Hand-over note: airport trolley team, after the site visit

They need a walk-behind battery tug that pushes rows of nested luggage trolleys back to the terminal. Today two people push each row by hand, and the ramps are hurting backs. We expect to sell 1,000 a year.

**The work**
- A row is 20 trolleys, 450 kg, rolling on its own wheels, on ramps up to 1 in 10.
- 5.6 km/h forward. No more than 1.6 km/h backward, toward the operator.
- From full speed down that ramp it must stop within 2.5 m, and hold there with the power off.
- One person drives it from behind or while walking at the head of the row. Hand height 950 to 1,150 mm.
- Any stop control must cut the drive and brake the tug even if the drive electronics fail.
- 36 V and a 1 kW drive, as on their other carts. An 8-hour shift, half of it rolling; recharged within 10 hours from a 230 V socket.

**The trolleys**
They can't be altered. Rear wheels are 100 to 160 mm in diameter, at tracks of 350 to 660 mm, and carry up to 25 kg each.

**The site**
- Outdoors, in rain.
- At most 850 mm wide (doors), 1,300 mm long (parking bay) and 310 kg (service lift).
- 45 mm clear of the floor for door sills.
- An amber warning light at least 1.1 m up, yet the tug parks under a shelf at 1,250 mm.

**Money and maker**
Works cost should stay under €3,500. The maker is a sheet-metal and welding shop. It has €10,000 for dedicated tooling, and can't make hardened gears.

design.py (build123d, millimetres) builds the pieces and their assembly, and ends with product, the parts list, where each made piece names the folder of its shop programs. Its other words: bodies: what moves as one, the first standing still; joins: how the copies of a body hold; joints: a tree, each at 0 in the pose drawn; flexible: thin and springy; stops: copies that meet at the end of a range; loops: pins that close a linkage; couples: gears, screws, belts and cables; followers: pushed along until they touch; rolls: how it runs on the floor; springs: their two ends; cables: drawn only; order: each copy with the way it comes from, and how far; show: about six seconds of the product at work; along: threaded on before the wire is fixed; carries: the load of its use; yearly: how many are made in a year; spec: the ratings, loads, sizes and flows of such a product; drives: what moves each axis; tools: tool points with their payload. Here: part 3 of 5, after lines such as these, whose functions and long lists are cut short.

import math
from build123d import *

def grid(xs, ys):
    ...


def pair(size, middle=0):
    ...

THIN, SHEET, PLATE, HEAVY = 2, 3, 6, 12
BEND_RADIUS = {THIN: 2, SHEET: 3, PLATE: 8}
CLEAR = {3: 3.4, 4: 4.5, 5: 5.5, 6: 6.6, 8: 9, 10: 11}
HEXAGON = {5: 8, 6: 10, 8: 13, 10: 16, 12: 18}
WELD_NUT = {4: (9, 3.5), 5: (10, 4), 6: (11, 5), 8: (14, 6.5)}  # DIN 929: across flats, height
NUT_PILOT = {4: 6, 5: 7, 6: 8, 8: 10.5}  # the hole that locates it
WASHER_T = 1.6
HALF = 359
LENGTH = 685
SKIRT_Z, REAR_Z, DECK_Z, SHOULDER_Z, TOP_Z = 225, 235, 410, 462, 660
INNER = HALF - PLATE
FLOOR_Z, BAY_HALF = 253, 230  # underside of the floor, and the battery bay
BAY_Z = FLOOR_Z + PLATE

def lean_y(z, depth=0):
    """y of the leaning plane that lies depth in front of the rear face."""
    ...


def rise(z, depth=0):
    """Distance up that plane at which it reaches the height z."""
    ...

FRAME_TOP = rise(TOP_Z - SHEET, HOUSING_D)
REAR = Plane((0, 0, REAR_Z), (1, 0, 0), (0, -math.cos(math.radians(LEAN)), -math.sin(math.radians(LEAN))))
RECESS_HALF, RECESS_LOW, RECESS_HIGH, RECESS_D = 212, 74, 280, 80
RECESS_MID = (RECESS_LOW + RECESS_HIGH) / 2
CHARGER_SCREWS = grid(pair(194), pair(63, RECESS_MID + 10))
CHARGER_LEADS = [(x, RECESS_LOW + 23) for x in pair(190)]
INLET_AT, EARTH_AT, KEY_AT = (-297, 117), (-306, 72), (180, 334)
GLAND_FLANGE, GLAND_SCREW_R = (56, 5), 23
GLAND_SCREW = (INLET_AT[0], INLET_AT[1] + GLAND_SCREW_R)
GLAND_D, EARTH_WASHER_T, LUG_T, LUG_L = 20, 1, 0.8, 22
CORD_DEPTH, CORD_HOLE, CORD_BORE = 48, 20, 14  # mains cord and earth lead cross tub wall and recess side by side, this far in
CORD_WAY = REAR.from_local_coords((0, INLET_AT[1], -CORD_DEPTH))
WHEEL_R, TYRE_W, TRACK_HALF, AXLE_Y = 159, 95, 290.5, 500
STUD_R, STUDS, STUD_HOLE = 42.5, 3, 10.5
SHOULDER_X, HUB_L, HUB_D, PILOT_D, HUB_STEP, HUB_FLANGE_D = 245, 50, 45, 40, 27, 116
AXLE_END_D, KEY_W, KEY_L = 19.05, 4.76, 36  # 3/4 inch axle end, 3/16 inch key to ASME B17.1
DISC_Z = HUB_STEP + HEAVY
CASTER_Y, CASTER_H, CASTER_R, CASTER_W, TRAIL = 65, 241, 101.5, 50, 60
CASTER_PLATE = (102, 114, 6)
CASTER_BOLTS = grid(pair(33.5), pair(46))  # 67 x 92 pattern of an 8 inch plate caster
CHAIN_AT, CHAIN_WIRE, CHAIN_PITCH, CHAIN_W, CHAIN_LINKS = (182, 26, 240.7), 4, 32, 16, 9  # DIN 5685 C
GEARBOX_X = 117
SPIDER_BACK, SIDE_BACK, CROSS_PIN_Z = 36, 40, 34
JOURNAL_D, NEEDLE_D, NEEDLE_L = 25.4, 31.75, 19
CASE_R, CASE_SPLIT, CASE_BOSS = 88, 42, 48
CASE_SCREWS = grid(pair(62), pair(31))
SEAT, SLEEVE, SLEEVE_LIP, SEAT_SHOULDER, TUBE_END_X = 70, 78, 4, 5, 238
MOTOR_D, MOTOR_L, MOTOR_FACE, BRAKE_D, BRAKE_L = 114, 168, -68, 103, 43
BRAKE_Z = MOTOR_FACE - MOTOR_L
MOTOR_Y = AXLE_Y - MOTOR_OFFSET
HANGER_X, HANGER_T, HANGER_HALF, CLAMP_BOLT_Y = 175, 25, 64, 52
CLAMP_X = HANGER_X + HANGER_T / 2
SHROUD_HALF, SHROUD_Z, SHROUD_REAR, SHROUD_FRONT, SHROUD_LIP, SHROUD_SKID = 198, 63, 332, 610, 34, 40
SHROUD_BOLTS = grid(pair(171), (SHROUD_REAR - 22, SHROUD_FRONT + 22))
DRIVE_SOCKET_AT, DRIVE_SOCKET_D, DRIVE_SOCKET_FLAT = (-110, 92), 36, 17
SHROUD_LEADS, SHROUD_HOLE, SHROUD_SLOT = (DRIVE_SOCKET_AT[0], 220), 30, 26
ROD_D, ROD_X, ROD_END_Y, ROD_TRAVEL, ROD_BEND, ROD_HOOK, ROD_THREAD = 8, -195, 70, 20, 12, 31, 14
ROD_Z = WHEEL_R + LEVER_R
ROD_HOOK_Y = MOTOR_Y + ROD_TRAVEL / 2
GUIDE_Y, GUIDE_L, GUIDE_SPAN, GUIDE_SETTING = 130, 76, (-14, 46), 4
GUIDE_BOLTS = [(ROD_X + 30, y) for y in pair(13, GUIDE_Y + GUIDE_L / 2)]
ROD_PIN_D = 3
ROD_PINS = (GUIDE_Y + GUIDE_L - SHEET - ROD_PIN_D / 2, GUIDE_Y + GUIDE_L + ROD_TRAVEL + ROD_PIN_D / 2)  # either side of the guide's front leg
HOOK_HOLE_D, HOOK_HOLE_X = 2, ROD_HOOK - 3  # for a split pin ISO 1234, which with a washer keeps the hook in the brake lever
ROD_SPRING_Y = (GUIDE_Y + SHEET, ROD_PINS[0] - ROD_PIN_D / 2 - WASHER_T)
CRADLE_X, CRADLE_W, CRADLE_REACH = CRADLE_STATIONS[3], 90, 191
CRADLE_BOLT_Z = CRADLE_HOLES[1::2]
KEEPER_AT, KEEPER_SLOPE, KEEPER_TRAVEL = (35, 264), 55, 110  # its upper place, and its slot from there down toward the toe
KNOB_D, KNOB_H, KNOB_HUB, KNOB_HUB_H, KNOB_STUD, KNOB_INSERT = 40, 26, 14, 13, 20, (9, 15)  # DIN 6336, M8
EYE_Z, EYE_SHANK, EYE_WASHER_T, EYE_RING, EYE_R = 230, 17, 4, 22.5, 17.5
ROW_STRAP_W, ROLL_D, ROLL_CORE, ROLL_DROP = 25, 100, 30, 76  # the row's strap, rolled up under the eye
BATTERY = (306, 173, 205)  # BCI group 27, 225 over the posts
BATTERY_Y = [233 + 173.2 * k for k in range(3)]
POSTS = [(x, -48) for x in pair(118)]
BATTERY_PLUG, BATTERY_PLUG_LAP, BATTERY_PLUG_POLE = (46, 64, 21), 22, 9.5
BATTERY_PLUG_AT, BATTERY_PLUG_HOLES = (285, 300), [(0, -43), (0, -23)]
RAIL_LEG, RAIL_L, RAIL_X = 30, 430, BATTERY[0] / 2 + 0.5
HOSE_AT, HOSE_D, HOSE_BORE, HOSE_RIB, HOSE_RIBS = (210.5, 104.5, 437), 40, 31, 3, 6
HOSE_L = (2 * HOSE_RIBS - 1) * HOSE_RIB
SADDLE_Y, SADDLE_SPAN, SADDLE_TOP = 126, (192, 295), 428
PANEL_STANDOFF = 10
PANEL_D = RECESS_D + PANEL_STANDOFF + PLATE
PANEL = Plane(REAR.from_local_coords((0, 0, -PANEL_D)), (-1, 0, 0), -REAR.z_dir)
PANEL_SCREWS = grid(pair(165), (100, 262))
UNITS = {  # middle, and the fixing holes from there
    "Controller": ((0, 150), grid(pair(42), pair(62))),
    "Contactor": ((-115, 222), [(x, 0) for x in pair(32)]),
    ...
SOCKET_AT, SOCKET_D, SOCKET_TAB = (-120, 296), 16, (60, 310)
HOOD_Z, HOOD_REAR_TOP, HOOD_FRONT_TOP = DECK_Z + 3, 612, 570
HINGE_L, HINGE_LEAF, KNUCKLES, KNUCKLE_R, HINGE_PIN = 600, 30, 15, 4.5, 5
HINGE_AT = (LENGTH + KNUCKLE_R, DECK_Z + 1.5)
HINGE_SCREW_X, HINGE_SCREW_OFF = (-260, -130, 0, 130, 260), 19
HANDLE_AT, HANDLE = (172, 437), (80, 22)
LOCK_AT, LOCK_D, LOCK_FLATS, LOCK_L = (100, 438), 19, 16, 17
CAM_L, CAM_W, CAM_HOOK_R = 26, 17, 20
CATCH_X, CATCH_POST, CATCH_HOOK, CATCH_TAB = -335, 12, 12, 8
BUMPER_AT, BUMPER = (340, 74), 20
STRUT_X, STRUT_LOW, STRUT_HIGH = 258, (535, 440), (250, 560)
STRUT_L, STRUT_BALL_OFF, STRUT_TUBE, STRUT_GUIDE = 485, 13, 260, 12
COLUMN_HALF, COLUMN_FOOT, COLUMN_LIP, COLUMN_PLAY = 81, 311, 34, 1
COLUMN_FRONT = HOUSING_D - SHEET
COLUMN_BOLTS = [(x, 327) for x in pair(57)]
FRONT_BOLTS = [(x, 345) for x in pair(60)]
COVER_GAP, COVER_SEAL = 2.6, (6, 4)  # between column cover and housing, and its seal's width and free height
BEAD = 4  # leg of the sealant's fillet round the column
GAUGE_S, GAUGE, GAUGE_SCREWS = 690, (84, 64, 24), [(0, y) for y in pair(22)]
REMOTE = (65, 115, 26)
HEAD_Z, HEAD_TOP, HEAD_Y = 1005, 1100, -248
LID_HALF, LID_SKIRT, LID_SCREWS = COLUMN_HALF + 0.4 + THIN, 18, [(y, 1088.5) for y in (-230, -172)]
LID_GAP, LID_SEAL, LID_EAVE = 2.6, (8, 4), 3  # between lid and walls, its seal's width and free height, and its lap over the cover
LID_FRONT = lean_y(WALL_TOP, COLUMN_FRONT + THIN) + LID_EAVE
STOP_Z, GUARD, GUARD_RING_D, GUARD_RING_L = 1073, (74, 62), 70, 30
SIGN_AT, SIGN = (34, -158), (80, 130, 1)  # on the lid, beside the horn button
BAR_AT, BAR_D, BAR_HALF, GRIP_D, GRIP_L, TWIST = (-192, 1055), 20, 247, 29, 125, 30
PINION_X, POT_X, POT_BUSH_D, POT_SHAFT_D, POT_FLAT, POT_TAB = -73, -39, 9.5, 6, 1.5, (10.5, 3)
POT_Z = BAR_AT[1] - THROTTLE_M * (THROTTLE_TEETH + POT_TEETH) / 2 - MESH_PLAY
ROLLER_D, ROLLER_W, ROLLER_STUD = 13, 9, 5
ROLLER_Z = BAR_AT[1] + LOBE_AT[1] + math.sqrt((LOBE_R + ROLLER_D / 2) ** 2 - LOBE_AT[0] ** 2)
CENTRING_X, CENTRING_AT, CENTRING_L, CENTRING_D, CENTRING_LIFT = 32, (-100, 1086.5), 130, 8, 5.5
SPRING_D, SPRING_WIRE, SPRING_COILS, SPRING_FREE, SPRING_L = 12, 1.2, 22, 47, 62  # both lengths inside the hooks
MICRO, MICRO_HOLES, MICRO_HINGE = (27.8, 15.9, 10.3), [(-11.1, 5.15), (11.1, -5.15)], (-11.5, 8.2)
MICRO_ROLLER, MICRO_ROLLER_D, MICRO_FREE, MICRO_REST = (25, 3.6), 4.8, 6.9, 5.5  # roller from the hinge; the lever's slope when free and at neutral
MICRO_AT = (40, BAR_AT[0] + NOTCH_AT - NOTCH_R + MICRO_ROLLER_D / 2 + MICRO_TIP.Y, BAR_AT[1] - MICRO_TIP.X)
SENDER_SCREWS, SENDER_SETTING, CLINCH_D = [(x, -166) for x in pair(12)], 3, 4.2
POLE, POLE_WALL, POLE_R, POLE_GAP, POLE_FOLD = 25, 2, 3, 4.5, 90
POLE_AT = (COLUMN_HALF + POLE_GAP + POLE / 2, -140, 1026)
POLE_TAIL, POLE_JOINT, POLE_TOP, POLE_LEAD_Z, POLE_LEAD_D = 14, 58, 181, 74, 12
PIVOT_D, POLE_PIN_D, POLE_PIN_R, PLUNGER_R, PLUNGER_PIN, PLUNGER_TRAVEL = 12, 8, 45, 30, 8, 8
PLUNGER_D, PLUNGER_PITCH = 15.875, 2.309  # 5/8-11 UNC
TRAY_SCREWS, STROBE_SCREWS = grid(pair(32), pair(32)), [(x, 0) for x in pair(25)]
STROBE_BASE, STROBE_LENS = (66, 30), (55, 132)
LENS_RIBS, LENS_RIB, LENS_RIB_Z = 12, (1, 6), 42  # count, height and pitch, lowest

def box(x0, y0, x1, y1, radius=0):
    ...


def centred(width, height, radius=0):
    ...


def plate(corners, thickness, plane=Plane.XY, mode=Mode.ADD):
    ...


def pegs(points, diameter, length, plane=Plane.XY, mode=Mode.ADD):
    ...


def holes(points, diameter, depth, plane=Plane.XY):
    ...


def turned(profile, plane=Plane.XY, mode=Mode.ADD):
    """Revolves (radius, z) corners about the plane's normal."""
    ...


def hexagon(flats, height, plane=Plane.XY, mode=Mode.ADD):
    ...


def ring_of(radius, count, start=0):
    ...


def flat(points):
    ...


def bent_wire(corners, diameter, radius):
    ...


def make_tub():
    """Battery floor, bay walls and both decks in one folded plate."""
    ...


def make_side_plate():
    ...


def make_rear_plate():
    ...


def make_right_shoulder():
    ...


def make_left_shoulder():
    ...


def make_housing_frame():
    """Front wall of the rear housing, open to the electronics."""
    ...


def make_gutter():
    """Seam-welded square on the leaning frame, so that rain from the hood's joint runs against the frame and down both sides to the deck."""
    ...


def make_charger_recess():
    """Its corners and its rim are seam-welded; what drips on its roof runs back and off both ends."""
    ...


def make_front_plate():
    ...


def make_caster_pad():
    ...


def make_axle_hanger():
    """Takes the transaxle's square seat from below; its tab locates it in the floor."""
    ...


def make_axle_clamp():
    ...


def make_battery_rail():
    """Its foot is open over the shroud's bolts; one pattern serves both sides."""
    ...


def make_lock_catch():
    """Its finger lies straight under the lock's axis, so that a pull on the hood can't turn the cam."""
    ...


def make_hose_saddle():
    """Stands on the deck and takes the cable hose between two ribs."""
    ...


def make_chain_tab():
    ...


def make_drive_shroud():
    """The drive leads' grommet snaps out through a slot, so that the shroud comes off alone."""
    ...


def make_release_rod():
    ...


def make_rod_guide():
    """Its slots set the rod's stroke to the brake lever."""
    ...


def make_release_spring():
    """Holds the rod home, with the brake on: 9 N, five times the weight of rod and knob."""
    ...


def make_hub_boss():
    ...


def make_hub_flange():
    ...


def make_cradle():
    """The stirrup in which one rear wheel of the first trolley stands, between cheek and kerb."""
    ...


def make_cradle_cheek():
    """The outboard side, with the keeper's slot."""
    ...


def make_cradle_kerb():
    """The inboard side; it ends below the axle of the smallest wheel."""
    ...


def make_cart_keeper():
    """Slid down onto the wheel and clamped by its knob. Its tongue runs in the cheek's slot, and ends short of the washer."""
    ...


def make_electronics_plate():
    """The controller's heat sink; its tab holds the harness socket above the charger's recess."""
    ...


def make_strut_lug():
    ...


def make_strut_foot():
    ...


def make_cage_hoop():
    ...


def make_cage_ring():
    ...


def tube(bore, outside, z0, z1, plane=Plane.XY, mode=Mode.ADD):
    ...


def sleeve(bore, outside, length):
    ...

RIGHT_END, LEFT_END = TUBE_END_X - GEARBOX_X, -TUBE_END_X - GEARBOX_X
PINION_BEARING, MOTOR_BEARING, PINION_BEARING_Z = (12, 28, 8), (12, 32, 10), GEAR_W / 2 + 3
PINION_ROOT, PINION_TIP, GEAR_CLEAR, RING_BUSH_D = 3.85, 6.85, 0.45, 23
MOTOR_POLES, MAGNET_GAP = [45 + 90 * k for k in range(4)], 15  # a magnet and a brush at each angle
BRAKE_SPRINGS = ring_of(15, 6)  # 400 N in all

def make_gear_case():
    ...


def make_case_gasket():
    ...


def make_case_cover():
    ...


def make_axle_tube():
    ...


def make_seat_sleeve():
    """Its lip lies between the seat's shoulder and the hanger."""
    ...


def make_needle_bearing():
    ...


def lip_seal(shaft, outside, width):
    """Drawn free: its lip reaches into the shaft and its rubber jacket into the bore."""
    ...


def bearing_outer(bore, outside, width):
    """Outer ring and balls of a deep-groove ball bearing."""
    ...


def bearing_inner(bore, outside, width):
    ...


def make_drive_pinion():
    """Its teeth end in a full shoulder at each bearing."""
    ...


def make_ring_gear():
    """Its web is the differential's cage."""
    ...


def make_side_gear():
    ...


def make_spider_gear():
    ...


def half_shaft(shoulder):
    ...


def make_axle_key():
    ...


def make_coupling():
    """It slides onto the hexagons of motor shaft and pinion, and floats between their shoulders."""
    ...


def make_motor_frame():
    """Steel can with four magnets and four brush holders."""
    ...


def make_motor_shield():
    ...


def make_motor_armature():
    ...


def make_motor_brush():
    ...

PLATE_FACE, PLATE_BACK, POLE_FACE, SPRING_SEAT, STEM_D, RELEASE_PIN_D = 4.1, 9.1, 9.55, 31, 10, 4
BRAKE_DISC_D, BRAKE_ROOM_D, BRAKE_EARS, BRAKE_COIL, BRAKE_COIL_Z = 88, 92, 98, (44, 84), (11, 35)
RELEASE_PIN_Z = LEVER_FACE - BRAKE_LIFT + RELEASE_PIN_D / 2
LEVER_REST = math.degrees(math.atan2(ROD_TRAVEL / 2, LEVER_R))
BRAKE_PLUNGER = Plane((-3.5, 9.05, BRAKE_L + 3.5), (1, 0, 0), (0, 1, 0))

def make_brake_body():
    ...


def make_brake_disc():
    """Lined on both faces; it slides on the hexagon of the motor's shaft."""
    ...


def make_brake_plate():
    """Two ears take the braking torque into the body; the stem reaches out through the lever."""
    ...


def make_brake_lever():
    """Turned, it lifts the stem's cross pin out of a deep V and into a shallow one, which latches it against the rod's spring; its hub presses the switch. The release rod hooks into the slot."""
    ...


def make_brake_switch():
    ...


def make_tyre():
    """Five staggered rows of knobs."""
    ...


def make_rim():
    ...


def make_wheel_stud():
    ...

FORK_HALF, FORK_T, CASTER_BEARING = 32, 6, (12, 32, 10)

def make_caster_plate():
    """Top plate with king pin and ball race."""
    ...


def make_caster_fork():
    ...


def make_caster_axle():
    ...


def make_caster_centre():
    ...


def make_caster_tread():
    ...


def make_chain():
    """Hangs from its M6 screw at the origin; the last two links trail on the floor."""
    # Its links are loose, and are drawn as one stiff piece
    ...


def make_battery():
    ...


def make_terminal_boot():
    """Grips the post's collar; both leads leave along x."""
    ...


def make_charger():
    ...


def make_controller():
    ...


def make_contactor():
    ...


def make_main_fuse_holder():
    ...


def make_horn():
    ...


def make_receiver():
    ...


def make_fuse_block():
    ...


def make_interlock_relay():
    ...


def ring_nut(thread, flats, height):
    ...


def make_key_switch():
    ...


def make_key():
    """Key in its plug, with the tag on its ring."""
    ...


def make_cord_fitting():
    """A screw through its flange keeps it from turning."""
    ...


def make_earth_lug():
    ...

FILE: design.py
def make_cable_hose():
    """Guards the battery leads. It lies in its saddle, and the access panel's notch drops over it, each between two ribs."""
    with BuildPart() as hose:
        tube(HOSE_BORE, HOSE_D - 2 * HOSE_RIB, 0, HOSE_L)
        for z in range(0, HOSE_L, 2 * HOSE_RIB):
            tube(HOSE_BORE, HOSE_D, z, z + HOSE_RIB)
    return hose.part


def make_mains_plug():
    with BuildPart() as plug:
        turned([(0, 0), (5.5, 0), (7, -22), (13, -28, 3), (13, -48, 2), (0, -48)])
        pegs([(x, 0) for x in pair(9.5)], 4.5, 18, Plane.XY.offset(-66))
    return plug.part


SOCKET_BACK_L = 10


def make_harness_socket():
    with BuildPart() as socket:
        turned([(0, 9), (8, 9), (8, 2), (10, 2), (10, 0), (SOCKET_D / 2, 0), (SOCKET_D / 2, -SOCKET_BACK_L), (0, -SOCKET_BACK_L)])
    return socket.part


def make_harness_plug():
    with BuildPart() as plug:
        turned([(8, 3), (10, 3), (10, 14), (8, 15), (7, 30), (0, 30), (0, 9), (8, 9)])
    return plug.part


DRIVE_SOCKET_BACK, DRIVE_PLUG_L, DRIVE_PLUG_DROP = 20, 48, 29


def make_drive_socket():
    """Its flats keep it from turning in the floor."""
    with BuildPart() as socket:
        tube(0, DRIVE_SOCKET_D, 0, DRIVE_SOCKET_BACK)
        plate(centred(2 * DRIVE_SOCKET_FLAT, 2 * DRIVE_SOCKET_D), DRIVE_SOCKET_BACK, mode=Mode.INTERSECT)
        turned([(0, 0), (23, 0), (23, -3), (17, -3), (17, -14), (0, -14)])
    return socket.part


def make_drive_plug():
    with BuildPart() as plug:
        turned([(17, -4), (21, -4), (21, -18, 2), (15, -18), (15, -43, 6), (0, -43), (0, -14), (17, -14)])
        pegs([(0, 0)], 26, DRIVE_PLUG_L, Plane((0, 0, -DRIVE_PLUG_DROP), z_dir=(0, 1, 0)))
    return plug.part


def make_gauge():
    """Battery gauge, fault display and the radio's antenna in one case."""
    width, height, depth = GAUGE
    with BuildPart() as gauge:
        plate(centred(width, height, 8), depth)
        fillet(gauge.edges().group_by(Axis.Z)[-1], 5)
        holes(grid(range(-27, 28, 6), [12]), 4, 1, Plane.XY.offset(depth - 1))
        holes(GAUGE_SCREWS, 4, 10)
    return gauge.part


def make_remote():
    width, height, depth = REMOTE
    with BuildPart() as remote:
        plate(centred(width, height, 7), depth)
        fillet(remote.edges().group_by(Axis.Z)[-1] + remote.edges().group_by(Axis.Z)[0], 2.5)
        pegs(grid(pair(13), (-12, 12, 36)), 19, 2, Plane.XY.offset(depth))  # stop, on, fast, slow, horn, spare
    return remote.part


def make_strobe_base():
    with BuildPart() as base:
        turned([(0, 0), (STROBE_BASE[0] / 2, 0), (STROBE_BASE[0] / 2, STROBE_BASE[1], 3), (9, STROBE_BASE[1]), (9, 55), (6, 55), (6, 100, 5), (0, 100)])
        holes(STROBE_SCREWS, 4, 10)
    return base.part


def make_strobe_lens():
    """Fresnel ribs run round it."""
    (diameter, top), foot, (rib, pitch) = STROBE_LENS, STROBE_BASE[1], LENS_RIB
    wall = lambda z: diameter / 2 + 1 - 2 * (z - foot) / (top - foot)
    ribs = [c for k in range(LENS_RIBS) for z in [LENS_RIB_Z + k * pitch] for c in ((wall(z), z), (wall(z) + rib, z + 1))]
    crown = LENS_RIB_Z + LENS_RIBS * pitch
    with BuildPart() as lens:
        turned([(wall(foot), foot), *ribs, (wall(crown), crown), (wall(top), top, 12), (0, top), (0, top - 2), (wall(top) - 2, top - 2, 10), (wall(foot) - 2, foot)])
    return lens.part


def make_potentiometer():
    """Its tab keeps it from turning in the bracket."""
    bore = POT_SHAFT_D / 2 + 0.02
    with BuildPart() as body:
        turned([(bore, 9), (POT_BUSH_D / 2, 9), (POT_BUSH_D / 2, 0), (7.5, 0), (7.5, -1), (12, -1), (12, -14, 1), (0, -14), (0, -11.1), (9.1, -11.1), (9.1, -6.9), (bore, -6.9)])
        plate(box(11, -7, 20, 7), 2, Plane.XY.offset(-6))
        pegs([(-POT_TAB[0], 0)], POT_TAB[1] - 0.04, 5, Plane.XY.offset(-3))
    return body.part


def make_potentiometer_shaft():
    """At the middle of its travel the flat faces the terminals."""
    end, r = POT_X - PINION_X, POT_SHAFT_D / 2 - 0.01
    with BuildPart() as shaft:
        turned([(0, -11), (9, -11), (9, -7), (r, -7), (r, end - 0.5), (r - 0.5, end), (0, end)])
        plate(box(POT_FLAT, -r, POT_SHAFT_D, r), 12, Plane.XY.offset(end - 12), Mode.SUBTRACT)
    return shaft.part


MICRO_TABS = [(-9, -MICRO[1] / 2 - 7.5), (MICRO[0] / 2 + 7.5, -1.5), (MICRO[0] / 2 + 7.5, 4.5)]  # ends of common, normally open, normally closed


def make_neutral_switch():
    (length, height, thick), ((x, y), *ends) = MICRO, MICRO_TABS
    tabs = Plane.XY.offset(thick / 2 - 2.4)
    with BuildPart() as switch:
        plate(centred(length, height, 1), thick)
        for z in (0, thick - 2.4):  # ears for the lever's pin
            plate(box(MICRO_HINGE[0] - 1.5, height / 2 - 1, MICRO_HINGE[0] + 1.5, height / 2 + 1.4), 2.4, Plane.XY.offset(z))
        holes([MICRO_HINGE], 1.5, thick - 2, Plane.XY.offset(1))
        holes(MICRO_HOLES, 3.1, thick)
        plate(box(x - 0.25, y, x + 0.25, 0), 4.8, tabs)
        for x, y in ends:
            plate(box(length / 2, y - 0.25, x, y + 0.25), 4.8, tabs)
    return switch.part


def make_neutral_switch_lever():
    """About its hinge."""
    (reach, lift), middle = MICRO_ROLLER, MICRO[2] / 2
    with BuildPart() as lever:
        pegs([(0, 0)], 1.4, MICRO[2] - 2.2, Plane.XY.offset(1.1))
        plate(box(0, 0.4, reach + 1.5, 0.9), 4.4, Plane.XY.offset(middle - 2.2))
        for z in (-2.2, 1.6):  # the roller's cheeks
            plate(box(reach - 1.5, 0.4, reach + 1.5, lift + 1), 0.6, Plane.XY.offset(middle + z))
        pegs([MICRO_ROLLER], MICRO_ROLLER_D, 3.2, Plane.XY.offset(middle - 1.6))
    return lever.part


# Bought: fittings
def make_grip():
    with BuildPart() as grip:
        turned([(BAR_D / 2 - 0.2, 0), (GRIP_D / 2, 0, 1.5), (GRIP_D / 2, GRIP_L + 3, 6), (0, GRIP_L + 3), (0, GRIP_L), (BAR_D / 2 - 0.2, GRIP_L)])
    return grip.part


def flanged_bush(bore, outside, length, flange_d, flange_t):
    inner, outer, end = bore / 2 + 0.05, outside / 2 + 0.02, length - flange_t
    with BuildPart() as bush:
        turned([(inner, -flange_t), (flange_d / 2, -flange_t), (flange_d / 2, 0), (outer, 0), (outer, end - 0.8), (outer - 0.5, end), (inner, end)])
    return bush.part


def make_roller_stud():
    """The cam follower's stud and side plates, from the face that bears on the lever."""
    # Its needles are left out
    with BuildPart() as stud:
        shank(ROLLER_STUD, 13)
        turned([(0, 0), (5, 0), (5, 0.45), (3, 0.45), (3, ROLLER_W + 0.55), (5, ROLLER_W + 0.55), (5, ROLLER_W + 1), (0, ROLLER_W + 1)])
        hexagon(3, 3, Plane.XY.offset(ROLLER_W - 2), Mode.SUBTRACT)
    return stud.part


def make_throttle_spring():
    """One of two; either alone brings the grips back to neutral."""
    # Its hooks go into the holes of yoke and lug; drawn as a tube from the inside of one hook to that of the other
    return sleeve(SPRING_D - 2 * SPRING_WIRE, SPRING_D, SPRING_L)


SHOULDER_SCREW = {8: (6, 11, 13, 5.5, 4), 12: (10, 16, 18, 9, 6)}  # ISO 7379: thread and its length, head and its height, key


def shoulder_screw(d, length):
    size, thread_l, head, height, key = SHOULDER_SCREW[d]
    neck = length + 0.15
    with BuildPart() as screw:
        shank(size, thread_l)
        turned([(0, 0), (d / 2 - 0.02, 0), (d / 2 - 0.02, neck), (head / 2, neck), (head / 2, neck + height, 1), (0, neck + height)])
        hexagon(key, 0.55 * height, Plane.XY.offset(neck + 0.45 * height), Mode.SUBTRACT)
    return screw.part


PLUNGER_L = POLE + POLE_GAP - 1


def make_plunger_body():
    with BuildPart() as body:
        tube(0, PLUNGER_D, -PLUNGER_L, 0)
        hexagon(19, 8)
        tube(0, PLUNGER_PIN + 0.05, -PLUNGER_L, 8, mode=Mode.SUBTRACT)
        tube(0, 12, -20, -20 + PLUNGER_TRAVEL + 3, mode=Mode.SUBTRACT)
    return body.part


def make_plunger():
    with BuildPart() as pin:
        r = PLUNGER_PIN / 2 - 0.01
        tip = -PLUNGER_L - PLUNGER_TRAVEL
        turned([(0, tip), (r - 0.8, tip), (r, tip + 0.8), (r, -20), (5.9, -20), (5.9, -17), (r, -17), (r, 10), (7, 10), (7, 28), (0, 28)])
        turned([(0, -37), (3.5, -37, 2), (5.5, 0), (3.5, 37, 2), (0, 37)], Plane((0, 0, 25), z_dir=(0, 1, 0)))
    return pin.part


def hinge_leaf(moving):
    """About the pin, which runs along z; the leaves lie flat on x = -KNUCKLE_R."""
    way, pitch = (1 if moving else -1), HINGE_L / KNUCKLES
    with BuildPart() as leaf:
        plate(box(-KNUCKLE_R, way * (KNUCKLE_R + 0.5), THIN - KNUCKLE_R, way * HINGE_LEAF), HINGE_L, Plane.XY.offset(-HINGE_L / 2))
        for k in range(moving, KNUCKLES, 2):
            knuckle = Plane.XY.offset(k * pitch - HINGE_L / 2 + 0.1)
            plate([(-KNUCKLE_R, way * 6), (-KNUCKLE_R, 0), (0, 0), (0, way * 3), (THIN - KNUCKLE_R, way * 3), (THIN - KNUCKLE_R, way * 6)], pitch - 0.2, knuckle)
            pegs([(0, 0)], 2 * KNUCKLE_R, pitch - 0.2, knuckle)
        tube(0, HINGE_PIN + 0.1 * moving, -HINGE_L / 2, HINGE_L / 2, mode=Mode.SUBTRACT if moving else Mode.ADD)
        holes([(way * HINGE_SCREW_OFF, x) for x in HINGE_SCREW_X], CLEAR[5], THIN, Plane.YZ.offset(-KNUCKLE_R))
    return leaf.part


def strut_socket():
    turned([(0, -7), (8, -7, 2), (8, 3), (0, 3)], Plane.YZ)
    tube(0, 10, 6, 20)
    Sphere(5.05, mode=Mode.SUBTRACT, rotation=(0, 90, 0))


def make_strut_rod():
    piston = STRUT_L - STRUT_TUBE + STRUT_GUIDE
    with BuildPart() as rod:
        strut_socket()
        turned([(0, 20), (4, 20), (4, piston), (7.45, piston), (7.45, piston + 8), (0, piston + 8)])
    return rod.part


def make_strut_tube():
    with BuildPart() as cylinder:
        strut_socket()
        turned([(0, 20), (9, 20, 3), (9, STRUT_TUBE, 1.5), (4.05, STRUT_TUBE), (4.05, STRUT_TUBE - STRUT_GUIDE), (7.5, STRUT_TUBE - STRUT_GUIDE), (7.5, 24), (0, 24)])
    return cylinder.part


def make_ball_stud():
    with BuildPart() as stud:
        Sphere(5)
        turned([(0, 0), (3, 0), (3, STRUT_BALL_OFF), (4, STRUT_BALL_OFF), (4, STRUT_BALL_OFF + 17), (0, STRUT_BALL_OFF + 17)])
        hexagon(HEXAGON[8], 3.5, Plane.XY.offset(STRUT_BALL_OFF - 3.5))
    return stud.part


def make_hood_handle():
    width, height = HANDLE
    with BuildPart() as handle:
        plate(centred(width + 8, height + 8, 5), 2)
        plate(centred(width, height, 3), 18, Plane.XY.offset(-18))
        for way in (-1, 1):  # barbs
            plate([(way * (height / 2 - 1), -THIN), (way * (height / 2 + 0.8), -THIN), (way * (height / 2 - 0.1), -THIN - 5), (way * (height / 2 - 1), -THIN - 5)], 30, Plane.YZ.offset(-15))
        plate(centred(width - 3, height - 3, 2), 18.5, Plane.XY.offset(-16.5), Mode.SUBTRACT)
    return handle.part

def make_lock_barrel():
    with BuildPart() as barrel:
        tube(0, LOCK_D, -LOCK_L + 0.1, 0)
        plate(centred(2 * LOCK_D, LOCK_FLATS), LOCK_L, Plane.XY.offset(-LOCK_L), Mode.INTERSECT)
        turned([(0, 0), (11.5, 0), (10.5, 2.5), (0, 2.5)])
        turned([(0, 3), (6.55, 3), (6.55, -3), (4.05, -3), (4.05, -LOCK_L), (0, -LOCK_L)], mode=Mode.SUBTRACT)
    return barrel.part


def make_lock_plug():
    with BuildPart() as plug:
        turned([(0, 2.5), (6.5, 2.5), (6.5, -2.9), (4, -2.9), (4, -LOCK_L), (0, -LOCK_L)])
        plate(centred(5.6, 5.6), THIN, Plane.XY.offset(-LOCK_L - THIN))
        plate(centred(14, 2), 2, Plane.XY.offset(0.5), Mode.SUBTRACT)
    return plug.part


def make_lock_cam():
    """Locked, its hook lies along -y; a straight lead-in runs into an arc about the axis, which takes the pull."""
    face, half = Plane.XY.offset(-LOCK_L - THIN), CAM_W / 2
    with BuildPart() as cam:
        with BuildSketch(face):
            Polygon(*box(-half, -CAM_L, half, -half), align=None)
            Circle(CAM_HOOK_R, mode=Mode.SUBTRACT)
            Polygon(*box(0, -CAM_HOOK_R, CAM_W, 0), align=None, mode=Mode.SUBTRACT)
            Polygon((-half - 4, 0), (-half - 4, -CAM_L), (-4.5, -CAM_L), (-4.5, 0), align=None)
            Circle(half)
            Circle(CAM_L - 0.2, mode=Mode.INTERSECT)
            Rectangle(5.6, 5.6, mode=Mode.SUBTRACT)
        extrude(amount=THIN, dir=face.z_dir)
        tube(0, 9, -LOCK_L - THIN, -LOCK_L - THIN - 2.5)
    return cam.part


def make_knob():
    with BuildPart() as knob:
        with Locations((0, 0, -14)):
            Sphere(16)
        tube(0, 40, 0, 5, mode=Mode.SUBTRACT)
        tube(0, ROD_D, -ROD_THREAD, 0, mode=Mode.SUBTRACT)
    return knob.part


def make_star_knob():
    with BuildPart() as knob:
        with BuildSketch(Plane.XY.offset(KNOB_HUB_H)) as star:
            Circle(KNOB_D / 2)
            with PolarLocations(0.56 * KNOB_D, 7):
                Circle(0.15 * KNOB_D, mode=Mode.SUBTRACT)
            fillet(star.vertices(), 0.06 * KNOB_D)
        extrude(star.sketch, KNOB_H - KNOB_HUB_H)
        fillet(knob.faces().sort_by(Axis.Z)[-1].edges(), 1.5)
        pegs([(0, 0)], KNOB_HUB, KNOB_HUB_H)
        holes([(0, 0)], *KNOB_INSERT)
    return knob.part


def make_star_knob_stud():
    with BuildPart() as stud:
        pegs([(0, 0)], *KNOB_INSERT)
        shank(8, KNOB_STUD)
    return stud.part


def make_eye_bolt():
    with BuildPart() as eye:
        turned([(0, -EYE_SHANK), (5, -EYE_SHANK), (5, 0), (12.5, 0), (12.5, 5), (8, 9), (0, 9)])
        with Locations(Location((0, 0, EYE_RING), (0, 90, 0))):
            Torus(EYE_R, 4.9)
    return eye.part


def make_row_strap():
    """Runs over the row to the leading trolley, and holds the row against the tug. It is drawn rolled up, hanging by its sewn eye, with y down and its hook through the roll."""
    half, top = ROW_STRAP_W / 2, ROLL_DROP + ROLL_CORE / 2 - 2.8
    with BuildPart() as strap:
        bent_wire([(0, top + 40, half + 8), (0, top, half + 8), (0, top, -half - 8), (0, top + 58, -half - 8), (0, top + 58, half + 8), (0, top + 44, half + 8)], 6, 7)
        tube(14, 17, -6, 6, Plane((0, 0.6, 0)))
        plate(box(-1.5, 8, 1.5, ROLL_DROP - ROLL_D / 2 + 2), 12, Plane.XY.offset(-6))
        tube(ROLL_CORE, ROLL_D, -half, half, Plane((0, ROLL_DROP, 0)))
    return strap.part


def grommet(bore, groove, wall):
    with BuildPart() as ring:
        r, lip = groove / 2, groove / 2 + min(1.5, groove / 12)
        turned([(bore / 2, -2), (lip, -2, 0.8), (lip, 0), (r, 0), (r, wall), (lip, wall), (lip, wall + 2, 0.8), (bore / 2, wall + 2)])
    return ring.part


def make_cover_seal():
    """Drawn free; the column cover's lower edge squeezes it on the housing frame."""
    with BuildPart() as seal:
        plate(box(-COLUMN_HALF - COLUMN_PLAY, FRAME_TOP, COLUMN_HALF + COLUMN_PLAY, FRAME_TOP + COVER_SEAL[1]), COVER_SEAL[0], Plane.XY.offset(-COLUMN_FRONT - COVER_SEAL[0]))
    return seal.part


def make_lid_seal():
    """Drawn free; it is stuck under the lid, and the head's walls and the column cover squeeze it."""
    (width, height), half, top = LID_SEAL, LID_HALF - THIN, HEAD_TOP - THIN
    section = [(-half, top - height), (half, top - height), (half, top, BEND_RADIUS[THIN]), (-half, top, BEND_RADIUS[THIN])]
    with BuildPart() as seal:
        plate(section, LID_FRONT - HEAD_Y, Plane.XZ.offset(-LID_FRONT))
        plate(box(width - half, HEAD_Y + width, half - width, LID_FRONT - width), height, Plane.XY.offset(top - height), Mode.SUBTRACT)
    return seal.part


def column_sealant(side):
    """Fills the joint between column and shoulder from the cover back, and the rear plate's slot down to the column's foot."""
    corner, edge, toe = BEND_RADIUS[SHEET] + SHEET, COLUMN_HALF + COLUMN_PLAY, COLUMN_HALF + BEAD
    inner, under, top = COLUMN_HALF - corner, TOP_Z - SHEET, TOP_Z + BEAD
    across = [(inner, under), (edge, under), (edge, TOP_Z), (toe, TOP_Z), (COLUMN_HALF, top), (inner, top)]
    down = [(inner, -SHEET), (edge, -SHEET), (edge, 0), (toe, 0), (COLUMN_HALF - 2, SHEET), (inner, SHEET)]
    foot = Plane(REAR.from_local_coords((0, COLUMN_FOOT)), (1, 0, 0), REAR.y_dir)
    with BuildPart() as bead:
        extrude(flat([(side * x, lean_y(z), z) for x, z in across]), lean_y(TOP_Z, COLUMN_FRONT) - lean_y(TOP_Z), dir=(0, 1, 0))
        plate([(side * x, -out) for x, out in down], rise(under) - COLUMN_FOOT, foot)
        plate(box(-COLUMN_HALF, -SHEET, COLUMN_HALF, COLUMN_FRONT, corner), HEAD_Z, foot, Mode.SUBTRACT)
    return bead.part


def make_driving_sign():
    """Tells the driver when the tug may be driven from behind."""
    # Its print is left out
    with BuildPart() as sign:
        plate(centred(*SIGN[:2], 4), SIGN[2])
    return sign.part


def make_bumper():
    with BuildPart() as pad:
        plate(centred(BUMPER, BUMPER, 3), HOOD_Z - DECK_Z)
    return pad.part


# Bought: fasteners, with the face that bears on the work at z = 0
def shank(d, length):
    turned([(0, -length), (d / 2 - 0.1 * d, -length), (d / 2, 0.1 * d - length), (d / 2, 0), (0, 0)])


def hex_bolt(d, length):
    with BuildPart() as bolt:
        shank(d, length)
        hexagon(HEXAGON[d], {5: 3.5, 6: 4, 8: 5.3, 10: 6.4}[d])
    return bolt.part


def button_screw(d, length):
    head, height, key = {4: (7.6, 2.2, 2.5), 5: (9.5, 2.75, 3), 6: (10.5, 3.3, 4), 8: (14, 4.4, 5)}[d]
    with BuildPart() as screw:
        shank(d, length)
        turned([(0, 0), (head / 2, 0), (head / 2, 0.25 * height), (0.38 * head, 0.75 * height), (0.64 * key, height), (0, height)])
        hexagon(key, 0.7 * height, Plane.XY.offset(0.3 * height), Mode.SUBTRACT)
    return screw.part


def pan_screw(d, length):
    head, height = {3: (5.6, 2.4), 4: (8, 3.1), 5: (9.5, 3.7)}[d]
    with BuildPart() as screw:
        shank(d, length)
        turned([(0, 0), (head / 2, 0), (head / 2, height, height / 2), (0, height)])
        for size in ((0.9 * d, 0.2 * d), (0.2 * d, 0.9 * d)):
            plate(centred(*size), height, Plane.XY.offset(0.4 * height), Mode.SUBTRACT)
    return screw.part


def lock_nut(d):
    height, collar = {5: (4.7, 6.2), 8: (6.8, 9.2), 10: (8.4, 11.4), 12: (10.8, 14.4)}[d]
    with BuildPart() as nut:
        hexagon(HEXAGON[d], height)
        turned([(0, height), (0.47 * HEXAGON[d], height), (0.4 * HEXAGON[d], collar), (0, collar)])
        tube(0, d, 0, collar, mode=Mode.SUBTRACT)
    return nut.part


def weld_nut(d):
    with BuildPart() as nut:
        hexagon(*WELD_NUT[d])
        tube(0, NUT_PILOT[d] - 0.1, -0.5, 0)
        tube(0, d, -0.5, WELD_NUT[d][1], mode=Mode.SUBTRACT)
    return nut.part


def make_clinch_nut():
    with BuildPart() as nut:
        turned([(1.5, -0.9), (CLINCH_D / 2, -0.9), (CLINCH_D / 2, 0), (3.15, 0), (3.15, 1.5), (1.5, 1.5)])
    return nut.part


def make_set_screw():
    with BuildPart() as screw:
        shank(3, 6)
        hexagon(1.5, 2, Plane.XY.offset(-2), Mode.SUBTRACT)
    return screw.part


SPLIT_PIN_D, SPLIT_PIN_LEGS, SPLIT_PIN_EYE, SPLIT_PIN_GAP, SPLIT_PIN_SPREAD = 1.75, (18.5, 16), (3.5, 4), 0.04, 60


def make_split_pin():
    """ISO 1234 2 x 16: half-round wire, folded to an eye; its legs are opened behind the release rod."""
    (width, height), flat = SPLIT_PIN_EYE, SPLIT_PIN_GAP / 2
    loop = (width - SPLIT_PIN_D) / 2 + flat
    centre = height - width / 2
    neck = (centre ** 2 + flat ** 2 - loop ** 2) / (2 * (loop - flat))
    x, z = (neck + flat) * loop / (neck + loop), neck * centre / (neck + loop)
    with BuildPart() as pin:
        for side, length in zip((1, -1), SPLIT_PIN_LEGS):
            with BuildSketch() as wire:
                Circle(SPLIT_PIN_D / 2)
                with Locations((side * (flat - SPLIT_PIN_D / 2), 0)):
                    Rectangle(SPLIT_PIN_D, SPLIT_PIN_D, mode=Mode.SUBTRACT)
            with BuildLine(Plane.XZ) as leg:
                straight = Line((side * flat, 0), (side * flat, -ROD_D))
                bend = JernArc((side * flat, -ROD_D), (0, -1), SPLIT_PIN_D, side * SPLIT_PIN_SPREAD)
                PolarLine(bend @ 1, length - straight.length - bend.length, side * SPLIT_PIN_SPREAD - 90)
            sweep(wire.sketch, leg.line)
        with BuildLine(Plane.XZ) as eye:
            rise = TangentArc((-flat, 0), (-x, z), tangent=(0, 1))
            ring = TangentArc((-x, z), (x, z), tangent=rise % 1)
            TangentArc((x, z), (flat, 0), tangent=ring % 1)
        sweep(wire.sketch, eye.line)
    return pin.part


# Places
X, Y, Z = Vector(1, 0, 0), Vector(0, 1, 0), Vector(0, 0, 1)
SIDES = (-1, 1)
OVER = Location((0, 0, 0), (180, 0, 0))


def at(point, way, across=None):
    return Plane(origin=point, x_dir=across, z_dir=way).location


def on(plane, points, z=0, over=False):
    return [plane.location * Location((x, y, z)) * (OVER if over else Location()) for x, y in points]


def along(place, distance):
    return place * Location((0, 0, distance))


AXLE_AT, MOTOR_AT = (GEARBOX_X, AXLE_Y, WHEEL_R), (GEARBOX_X, MOTOR_Y, WHEEL_R)
AXLE, MOTOR = at(AXLE_AT, X, Y), at(MOTOR_AT, X, Y)
HALF_SHAFTS = [at(AXLE_AT, X * side, Y) for side in SIDES]
PINION_ENDS = [at(MOTOR_AT, X * side, Y) for side in SIDES]
TUBE_ENDS = list(zip(HALF_SHAFTS, (-LEFT_END, RIGHT_END)))
SPIDERS = [at(AXLE_AT, Z * side, X) for side in SIDES]
SHIELDS = [along(MOTOR, MOTOR_FACE) * OVER, along(MOTOR, BRAKE_Z)]
BRAKE = at((GEARBOX_X + BRAKE_Z, MOTOR_Y, WHEEL_R), -X, Z)
WHEELS = [at((side * SHOULDER_X, AXLE_Y, WHEEL_R), X * side, Y) for side in SIDES]
STUD_PLACES = [wheel * Location(p) for wheel in WHEELS for p in ring_of(STUD_R, STUDS)]
CLAMP_Z = WHEEL_R - SLEEVE / 2 - HEAVY
CASTER, CASTER_HUB = Location((0, CASTER_Y, CASTER_H)), (0, CASTER_Y - TRAIL, CASTER_R)
CASTER_BEARINGS = [along(at(CASTER_HUB, X * side, Y), FORK_HALF - 13) for side in SIDES]
FRONT = Plane.XZ.offset(-LENGTH)
HINGE = at((0, *HINGE_AT), X, Y)
STRUT_WAY = Vector(0, STRUT_HIGH[0] - STRUT_LOW[0], STRUT_HIGH[1] - STRUT_LOW[1]).normalized()
LOW_BALLS, HIGH_BALLS = ([(side * (STRUT_X - STRUT_BALL_OFF), *end) for side in SIDES] for end in (STRUT_LOW, STRUT_HIGH))
LOCK = at((-HALF, *LOCK_AT), -X, -Y)
STOP = at((0, HEAD_Y - THIN, STOP_Z), -Y, X)
POT = at((POT_X, BAR_AT[0], POT_Z), -X, Y)
NEUTRAL_SWITCH, ROLLER = at(MICRO_AT, X, Z), at((CENTRING_X + PLATE, BAR_AT[0], ROLLER_Z), X, Y)
NEUTRAL_LEVER, BRAKE_LEVER = NEUTRAL_SWITCH * Location(MICRO_HINGE, MICRO_REST), BRAKE * Rot(0, 0, LEVER_REST)
DRIVE_SOCKET, BATTERY_SOCKET = Location((*DRIVE_SOCKET_AT, FLOOR_Z)), Location((*BATTERY_PLUG_AT, DECK_Z + BATTERY_PLUG[2] / 2))
PIVOT, BEACON = Location(POLE_AT), Plane.XY.offset(POLE_AT[2] + POLE_TOP + SHEET).shift_origin((*POLE_AT[:2], POLE_AT[2] + POLE_TOP + SHEET))
PLUNGER_AT = (POLE_AT[0] + POLE / 2, POLE_AT[1], POLE_AT[2] + PLUNGER_R)
PLUG_AT = (-141, -98, 572)
CRADLE_BOLTS = grid(pair(CRADLE_X), CRADLE_BOLT_Z)
KEEPER_WAY = Y.rotate(Axis.X, -KEEPER_SLOPE)
KEEPERS = [at((side * (CRADLE_X + CRADLE_W / 2), LENGTH + KEEPER_AT[0], KEEPER_AT[1]), -X * side, KEEPER_WAY) for side in SIDES]
KEEPER_KNOBS = [along(keeper * OVER, PLATE + THIN) for keeper in KEEPERS]
GAUGE_AT = [(0, GAUGE_S)]
COVER_Z = -COLUMN_FRONT - THIN


def post(k, plus, z=0):
    """A battery's post; the middle battery stands turned round."""
    turn = (-1) ** k
    return Vector(POSTS[plus][0] * turn, BATTERY_Y[k] + POSTS[plus][1] * turn, BAY_Z + BATTERY[2] + z)


if __name__ == "__main__":
    side_plate, hanger, clamp, rail = make_side_plate(), make_axle_hanger(), make_axle_clamp(), make_battery_rail()
    boss, hub_flange, tyre, rim, stud, key = make_hub_boss(), make_hub_flange(), make_tyre(), make_rim(), make_wheel_stud(), make_axle_key()
    cradle, cheek, keeper, battery, boot = make_cradle(), make_cradle_cheek(), make_cart_keeper(), make_battery(), make_terminal_boot()
    side_gear, spider, needles, shield, brush = make_side_gear(), make_spider_gear(), make_needle_bearing(), make_motor_shield(), make_motor_brush()
    lug, foot, ball_stud, handle, hoop, ring = make_strut_lug(), make_strut_foot(), make_ball_stud(), make_hood_handle(), make_cage_hoop(), make_cage_ring()
    m4, unit_screw, nuts = button_screw(4, 10), button_screw(4, 8), {d: weld_nut(d) for d in WELD_NUT}
    assembly = Compound(children=[
        make_tub(),  # Tub-1
        *[Plane.YZ.offset(x).location * side_plate for x in (-HALF, INNER)],  # Side plate
        REAR.location * make_rear_plate(),  # Rear plate-1
        make_left_shoulder(),  # Left shoulder-1
        make_right_shoulder(),  # Right shoulder-1
        REAR.location * make_housing_frame(),  # Housing frame-1
        make_gutter(),  # Gutter-1
        REAR.location * make_cover_seal(),  # Cover seal-1
        REAR.location * make_charger_recess(),  # Charger recess-1
        FRONT.location * make_front_plate(),  # Front plate-1
        CASTER * make_caster_pad(),  # Caster pad-1
        *[at((x, AXLE_Y, WHEEL_R), X, Y) * hanger for x in (-HANGER_X - HANGER_T, HANGER_X)],  # Axle hanger
        *[Location((s * RAIL_X, BATTERY_Y[1], BAY_Z), (0, 0, -90 * s)) * rail for s in SIDES],  # Battery rail
        at((CATCH_X, LOCK_AT[0] + PLATE / 2, DECK_Z), -Y, X) * make_lock_catch(),  # Lock catch-1
        at(Vector(CHAIN_AT) + Y * PLATE, -Y, X) * make_chain_tab(),  # Chain tab-1
        Plane.XZ.offset(-SADDLE_Y - THIN).location * make_hose_saddle(),  # Hose saddle-1
        *[p * nuts[8] for p in on(REAR, COLUMN_BOLTS, -PLATE, True) + on(REAR, FRONT_BOLTS, SHEET - COLUMN_FRONT)],  # Column weld nut
        *[p * nuts[6] for p in on(REAR, CHARGER_SCREWS, -RECESS_D - SHEET, True)],  # Charger weld nut

        AXLE * make_gear_case(),  # Gear case-1
        AXLE * make_case_gasket(),  # Case gasket-1
        AXLE * make_case_cover(),  # Case cover-1
        *[AXLE * p * button_screw(6, 14) for p in on(Plane.YZ, CASE_SCREWS, CASE_SPLIT + 7)],  # Case screw
        AXLE * make_axle_tube(),  # Axle tube-1
        *[at((s * HANGER_X, AXLE_Y, WHEEL_R), X * s, Y * s) * make_seat_sleeve() for s in SIDES],  # Seat sleeve
        *[along(p, z) * needles for p, end in TUBE_ENDS for z in (CASE_BOSS + 1, end - NEEDLE_L - 8)],  # Needle bearing
        *[along(p, end - 6) * lip_seal(JOURNAL_D, NEEDLE_D, 6) for p, end in TUBE_ENDS],  # Axle lip seal
        AXLE * make_ring_gear(),  # Ring gear-1
        along(AXLE, -11) * sleeve(AXLE_END_D + 0.03, RING_BUSH_D, 22),  # Ring gear bush-1
        *[along(p, 13) * sleeve(0, 12, 37) for p in SPIDERS],  # Spider pin
        *[p * spider for p in SPIDERS],  # Spider gear
        *[along(p, 17.1) * sleeve(12.04, 16, SPIDER_BACK - 17.1) for p in SPIDERS],  # Spider bush
        *[p * side_gear for p in HALF_SHAFTS],  # Side gear
        *[p * at((-22, 0, CROSS_PIN_Z), X) * sleeve(0, 8, 44) for p in HALF_SHAFTS],  # Cross pin
        HALF_SHAFTS[0] * half_shaft(SHOULDER_X + GEARBOX_X),  # Left half shaft-1
        HALF_SHAFTS[1] * half_shaft(SHOULDER_X - GEARBOX_X),  # Right half shaft-1
        MOTOR * make_drive_pinion(),  # Drive pinion-1
        *[along(p, PINION_BEARING_Z) * bearing_outer(*PINION_BEARING) for p in PINION_ENDS],  # Pinion bearing outer ring
        *[along(p, PINION_BEARING_Z) * bearing_inner(*PINION_BEARING) for p in PINION_ENDS],  # Pinion bearing inner ring
        along(PINION_ENDS[0], PINION_BEARING_Z + PINION_BEARING[2]) * sleeve(24.5, PINION_BEARING[1] + 1.4, 1.2),  # Pinion circlip-1
        along(PINION_ENDS[0], 30) * lip_seal(*PINION_BEARING[:2], 6),  # Pinion lip seal-1
        MOTOR * make_coupling(),  # Motor coupling-1
        MOTOR * make_motor_frame(),  # Motor stator-1
        MOTOR * make_motor_armature(),  # Motor rotor-1
        *[p * shield for p in SHIELDS],  # Motor end shield
        *[along(p, 4) * bearing_outer(*MOTOR_BEARING) for p in SHIELDS],  # Motor bearing outer ring
        *[along(p, 4) * bearing_inner(*MOTOR_BEARING) for p in SHIELDS],  # Motor bearing inner ring
        *[MOTOR * Rot(0, 0, a) * brush for a in MOTOR_POLES],  # Motor brush
        BRAKE * make_brake_body(),  # Brake body-1
        along(SHIELDS[1] * OVER, 0.05) * make_brake_disc(),  # Brake disc-1
        BRAKE * make_brake_plate(),  # Brake pressure plate-1
        BRAKE_LEVER * at((-11, 0, RELEASE_PIN_Z), X) * sleeve(0, RELEASE_PIN_D, 22),  # Brake release pin-1
        along(BRAKE, BRAKE_COIL_Z[0]) * sleeve(*BRAKE_COIL, BRAKE_COIL_Z[1] - BRAKE_COIL_Z[0]),  # Brake coil-1
        *[BRAKE * Location((x, y, PLATE_BACK)) * sleeve(3.8, 6.8, SPRING_SEAT - PLATE_BACK) for x, y in BRAKE_SPRINGS],  # Brake spring
        BRAKE_LEVER * make_brake_lever(),  # Brake lever-1
        BRAKE * make_brake_switch(),  # Brake microswitch-1
        BRAKE * BRAKE_PLUNGER.location * sleeve(0, 3, 9),  # Brake switch plunger-1
        *[Location((s * CLAMP_X, AXLE_Y, CLAMP_Z)) * clamp for s in SIDES],  # Axle clamp
        *[p * hex_bolt(8, 25) for p in on(Plane.XY, grid(pair(CLAMP_X), pair(CLAMP_BOLT_Y, AXLE_Y)), CLAMP_Z, True)],  # Axle clamp bolt with thread lock

        *[p * key for p in WHEELS],  # Axle key
        *[p * boss for p in WHEELS],  # Hub boss
        *[along(p, HUB_STEP) * hub_flange for p in WHEELS],  # Hub flange
        *[along(p, HUB_STEP) * stud for p in STUD_PLACES],  # Wheel stud
        *[along(p, HUB_L) * sleeve(13, 37, 3) for p in WHEELS],  # Axle washer
        *[along(p, HUB_L + 3) * lock_nut(12) for p in WHEELS],  # Axle nut
        *[p * rim for p in WHEELS],  # Rim
        *[p * tyre for p in WHEELS],  # Tyre
        *[along(p, DISC_Z + PLATE) * lock_nut(10) for p in STUD_PLACES],  # Wheel nut

        CASTER * make_caster_plate(),  # Caster plate-1
        CASTER * make_caster_fork(),  # Caster fork-1
        at(CASTER_HUB, X, Y) * make_caster_axle(),  # Caster axle-1
        *[p * bearing_inner(*CASTER_BEARING) for p in CASTER_BEARINGS],  # Caster bearing inner ring
        *[p * bearing_outer(*CASTER_BEARING) for p in CASTER_BEARINGS],  # Caster bearing outer ring
        at(CASTER_HUB, X, Y) * make_caster_centre(),  # Caster wheel-1
        at(CASTER_HUB, X, Y) * make_caster_tread(),  # Caster tread-1
        *[CASTER * p * hex_bolt(10, 16) for p in on(Plane.XY, CASTER_BOLTS, -CASTER_PLATE[2], True)],  # Caster bolt with thread lock
        Location(Vector(CHAIN_AT) + Y * (PLATE + CHAIN_WIRE / 2)) * make_chain(),  # Anti-static chain-1
        at(Vector(CHAIN_AT) + Y * (PLATE + CHAIN_WIRE), Y) * button_screw(6, 10),  # Chain screw with thread lock-1

        Location((ROD_X, ROD_END_Y, ROD_Z)) * make_release_rod(),  # Release rod-1
        Location((ROD_X, GUIDE_Y, ROD_Z)) * make_rod_guide(),  # Rod guide-1
        *[Location((ROD_X, y, ROD_Z - 8)) * sleeve(1.8, ROD_PIN_D + 0.04, 16) for y in ROD_PINS],  # Rod stop pin
        at((ROD_X, ROD_SPRING_Y[0], ROD_Z), Y) * make_release_spring(),  # Release spring-1
        at((ROD_X, ROD_SPRING_Y[1], ROD_Z), Y) * sleeve(8.4, 16, WASHER_T),  # Release washer-1
        at((ROD_X + HOOK_HOLE_X - SPLIT_PIN_D / 2, ROD_HOOK_Y, ROD_Z), -X) * sleeve(8.4, 16, WASHER_T),  # Release washer-2
        at((ROD_X + HOOK_HOLE_X, ROD_HOOK_Y - ROD_D / 2, ROD_Z), -Y, Z) * make_split_pin(),  # Release split pin-1
        at((ROD_X, ROD_END_Y + ROD_THREAD - 2, ROD_Z), Y) * make_knob(),  # Release knob-1
        make_drive_shroud(),  # Drive shroud-1
        *[p * hex_bolt(6, 10) for p in on(Plane.XY, GUIDE_BOLTS + SHROUD_BOLTS, FLOOR_Z - SHEET, True)],  # Underbody bolt with thread lock

        *[Location((s * CRADLE_X, LENGTH, 0)) * cradle for s in SIDES],  # Cradle
        *[at((s * (CRADLE_X + (CRADLE_W + PLATE) / 2) - PLATE / 2, LENGTH, 0), X, Y) * cheek for s in SIDES],  # Cradle cheek
        *[at((s * (CRADLE_X - (CRADLE_W + PLATE) / 2) - PLATE / 2, LENGTH, 0), X, Y) * make_cradle_kerb() for s in SIDES],  # Cradle kerb
        *[p * sleeve(8.4, 16, WASHER_T) for p in on(FRONT, CRADLE_BOLTS, -PLATE, True)],  # Cradle washer
        *[p * hex_bolt(8, 20) for p in on(FRONT, CRADLE_BOLTS, -PLATE - WASHER_T, True)],  # Cradle bolt with thread lock
        *[p * keeper for p in KEEPERS],  # Cart keeper
        *[along(p, -THIN) * sleeve(8.4, 24, THIN) for p in KEEPER_KNOBS],  # Keeper washer
        *[p * make_star_knob() for p in KEEPER_KNOBS],  # Keeper knob
        *[p * make_star_knob_stud() for p in KEEPER_KNOBS],  # Keeper knob stud
        at((0, LENGTH, EYE_Z), Y, X) * sleeve(10.5, 25, EYE_WASHER_T),  # Eye washer-1
        at((0, LENGTH + EYE_WASHER_T, EYE_Z), Y, X) * make_eye_bolt(),  # Eye bolt with thread lock-1
        at((0, LENGTH + EYE_WASHER_T + EYE_RING, EYE_Z - EYE_R), Y, X) * make_row_strap(),  # Row strap-1

        DRIVE_SOCKET * make_drive_socket(),  # Drive socket-1
        along(DRIVE_SOCKET, PLATE) * ring_nut(DRIVE_SOCKET_D, 41, 5),  # Drive socket nut-1
        DRIVE_SOCKET * make_drive_plug(),  # Drive plug-1
        at((SHROUD_LEADS[0], SHROUD_REAR, SHROUD_LEADS[1]), Y) * grommet(24, SHROUD_HOLE, SHEET),  # Shroud grommet-1
        at(CORD_WAY - X * BAY_HALF, -X) * grommet(CORD_BORE, CORD_HOLE, PLATE),  # Tub grommet-1
        at(CORD_WAY - X * RECESS_HALF, -X) * grommet(CORD_BORE, CORD_HOLE, SHEET),  # Recess grommet-1
        *[p * grommet(14, 20, SHEET) for p in on(REAR, CHARGER_LEADS, -RECESS_D, True)],  # Charger grommet
        *[p * make_charger() for p in on(REAR, [(0, RECESS_MID)], -RECESS_D)],  # Charger
        *[p * button_screw(6, 12) for p in on(REAR, CHARGER_SCREWS, SHEET - RECESS_D)],  # Charger screw with thread lock
        *[p * make_cord_fitting() for p in on(REAR, [INLET_AT])],  # Cord gland
        *[p * ring_nut(GLAND_D, 26, 6) for p in on(REAR, [INLET_AT], -PLATE, True)],  # Cord gland nut
        *[p * m4 for p in on(REAR, [GLAND_SCREW], GLAND_FLANGE[1])],  # Gland screw with locking patch
        *[p * button_screw(6, 16) for p in on(REAR, [EARTH_AT])],  # Earth stud
        *[p * sleeve(6.4, 11, EARTH_WASHER_T) for p in on(REAR, [EARTH_AT], -PLATE, True)],  # Earth lock washer
        *[p * make_earth_lug() for p in on(REAR, [EARTH_AT], -PLATE - EARTH_WASHER_T, True)],  # Earth lug
        *[p * ring_nut(6, HEXAGON[6], 5.2) for p in on(REAR, [EARTH_AT], -PLATE - EARTH_WASHER_T - LUG_T, True)],  # Earth nut
        Location(PLUG_AT) * make_mains_plug(),  # Mains plug-1
        *[p * make_key_switch() for p in on(REAR, [KEY_AT])],  # Key switch
        *[p * make_key() for p in on(REAR, [KEY_AT])],  # Key
        *[p * ring_nut(22, 27, 6) for p in on(REAR, [KEY_AT], -PLATE, True)],  # Key switch nut

        *[p * sleeve(5, 7.1, PANEL_STANDOFF) for p in on(PANEL, PANEL_SCREWS, RECESS_D - PANEL_D)],  # Panel standoff
        PANEL.location * make_electronics_plate(),  # Electronics plate-1
        *[p * pan_screw(5, 12) for p in on(PANEL, PANEL_SCREWS)],  # Panel screw with locking patch
        *[p * make_controller() for p in on(PANEL, [UNITS["Controller"][0]])],  # Controller
        *[p * make_contactor() for p in on(PANEL, [UNITS["Contactor"][0]])],  # Contactor
        *[p * make_main_fuse_holder() for p in on(PANEL, [UNITS["Main fuse holder"][0]])],  # Main fuse holder
        *[p * make_horn() for p in on(PANEL, [UNITS["Horn"][0]])],  # Horn
        *[p * make_receiver() for p in on(PANEL, [UNITS["Receiver"][0]])],  # Receiver
        *[p * make_fuse_block() for p in on(PANEL, [UNITS["Fuse block"][0]])],  # Fuse block
        *[p * make_interlock_relay() for p in on(PANEL, [UNITS["Interlock relay"][0]])],  # Interlock relay
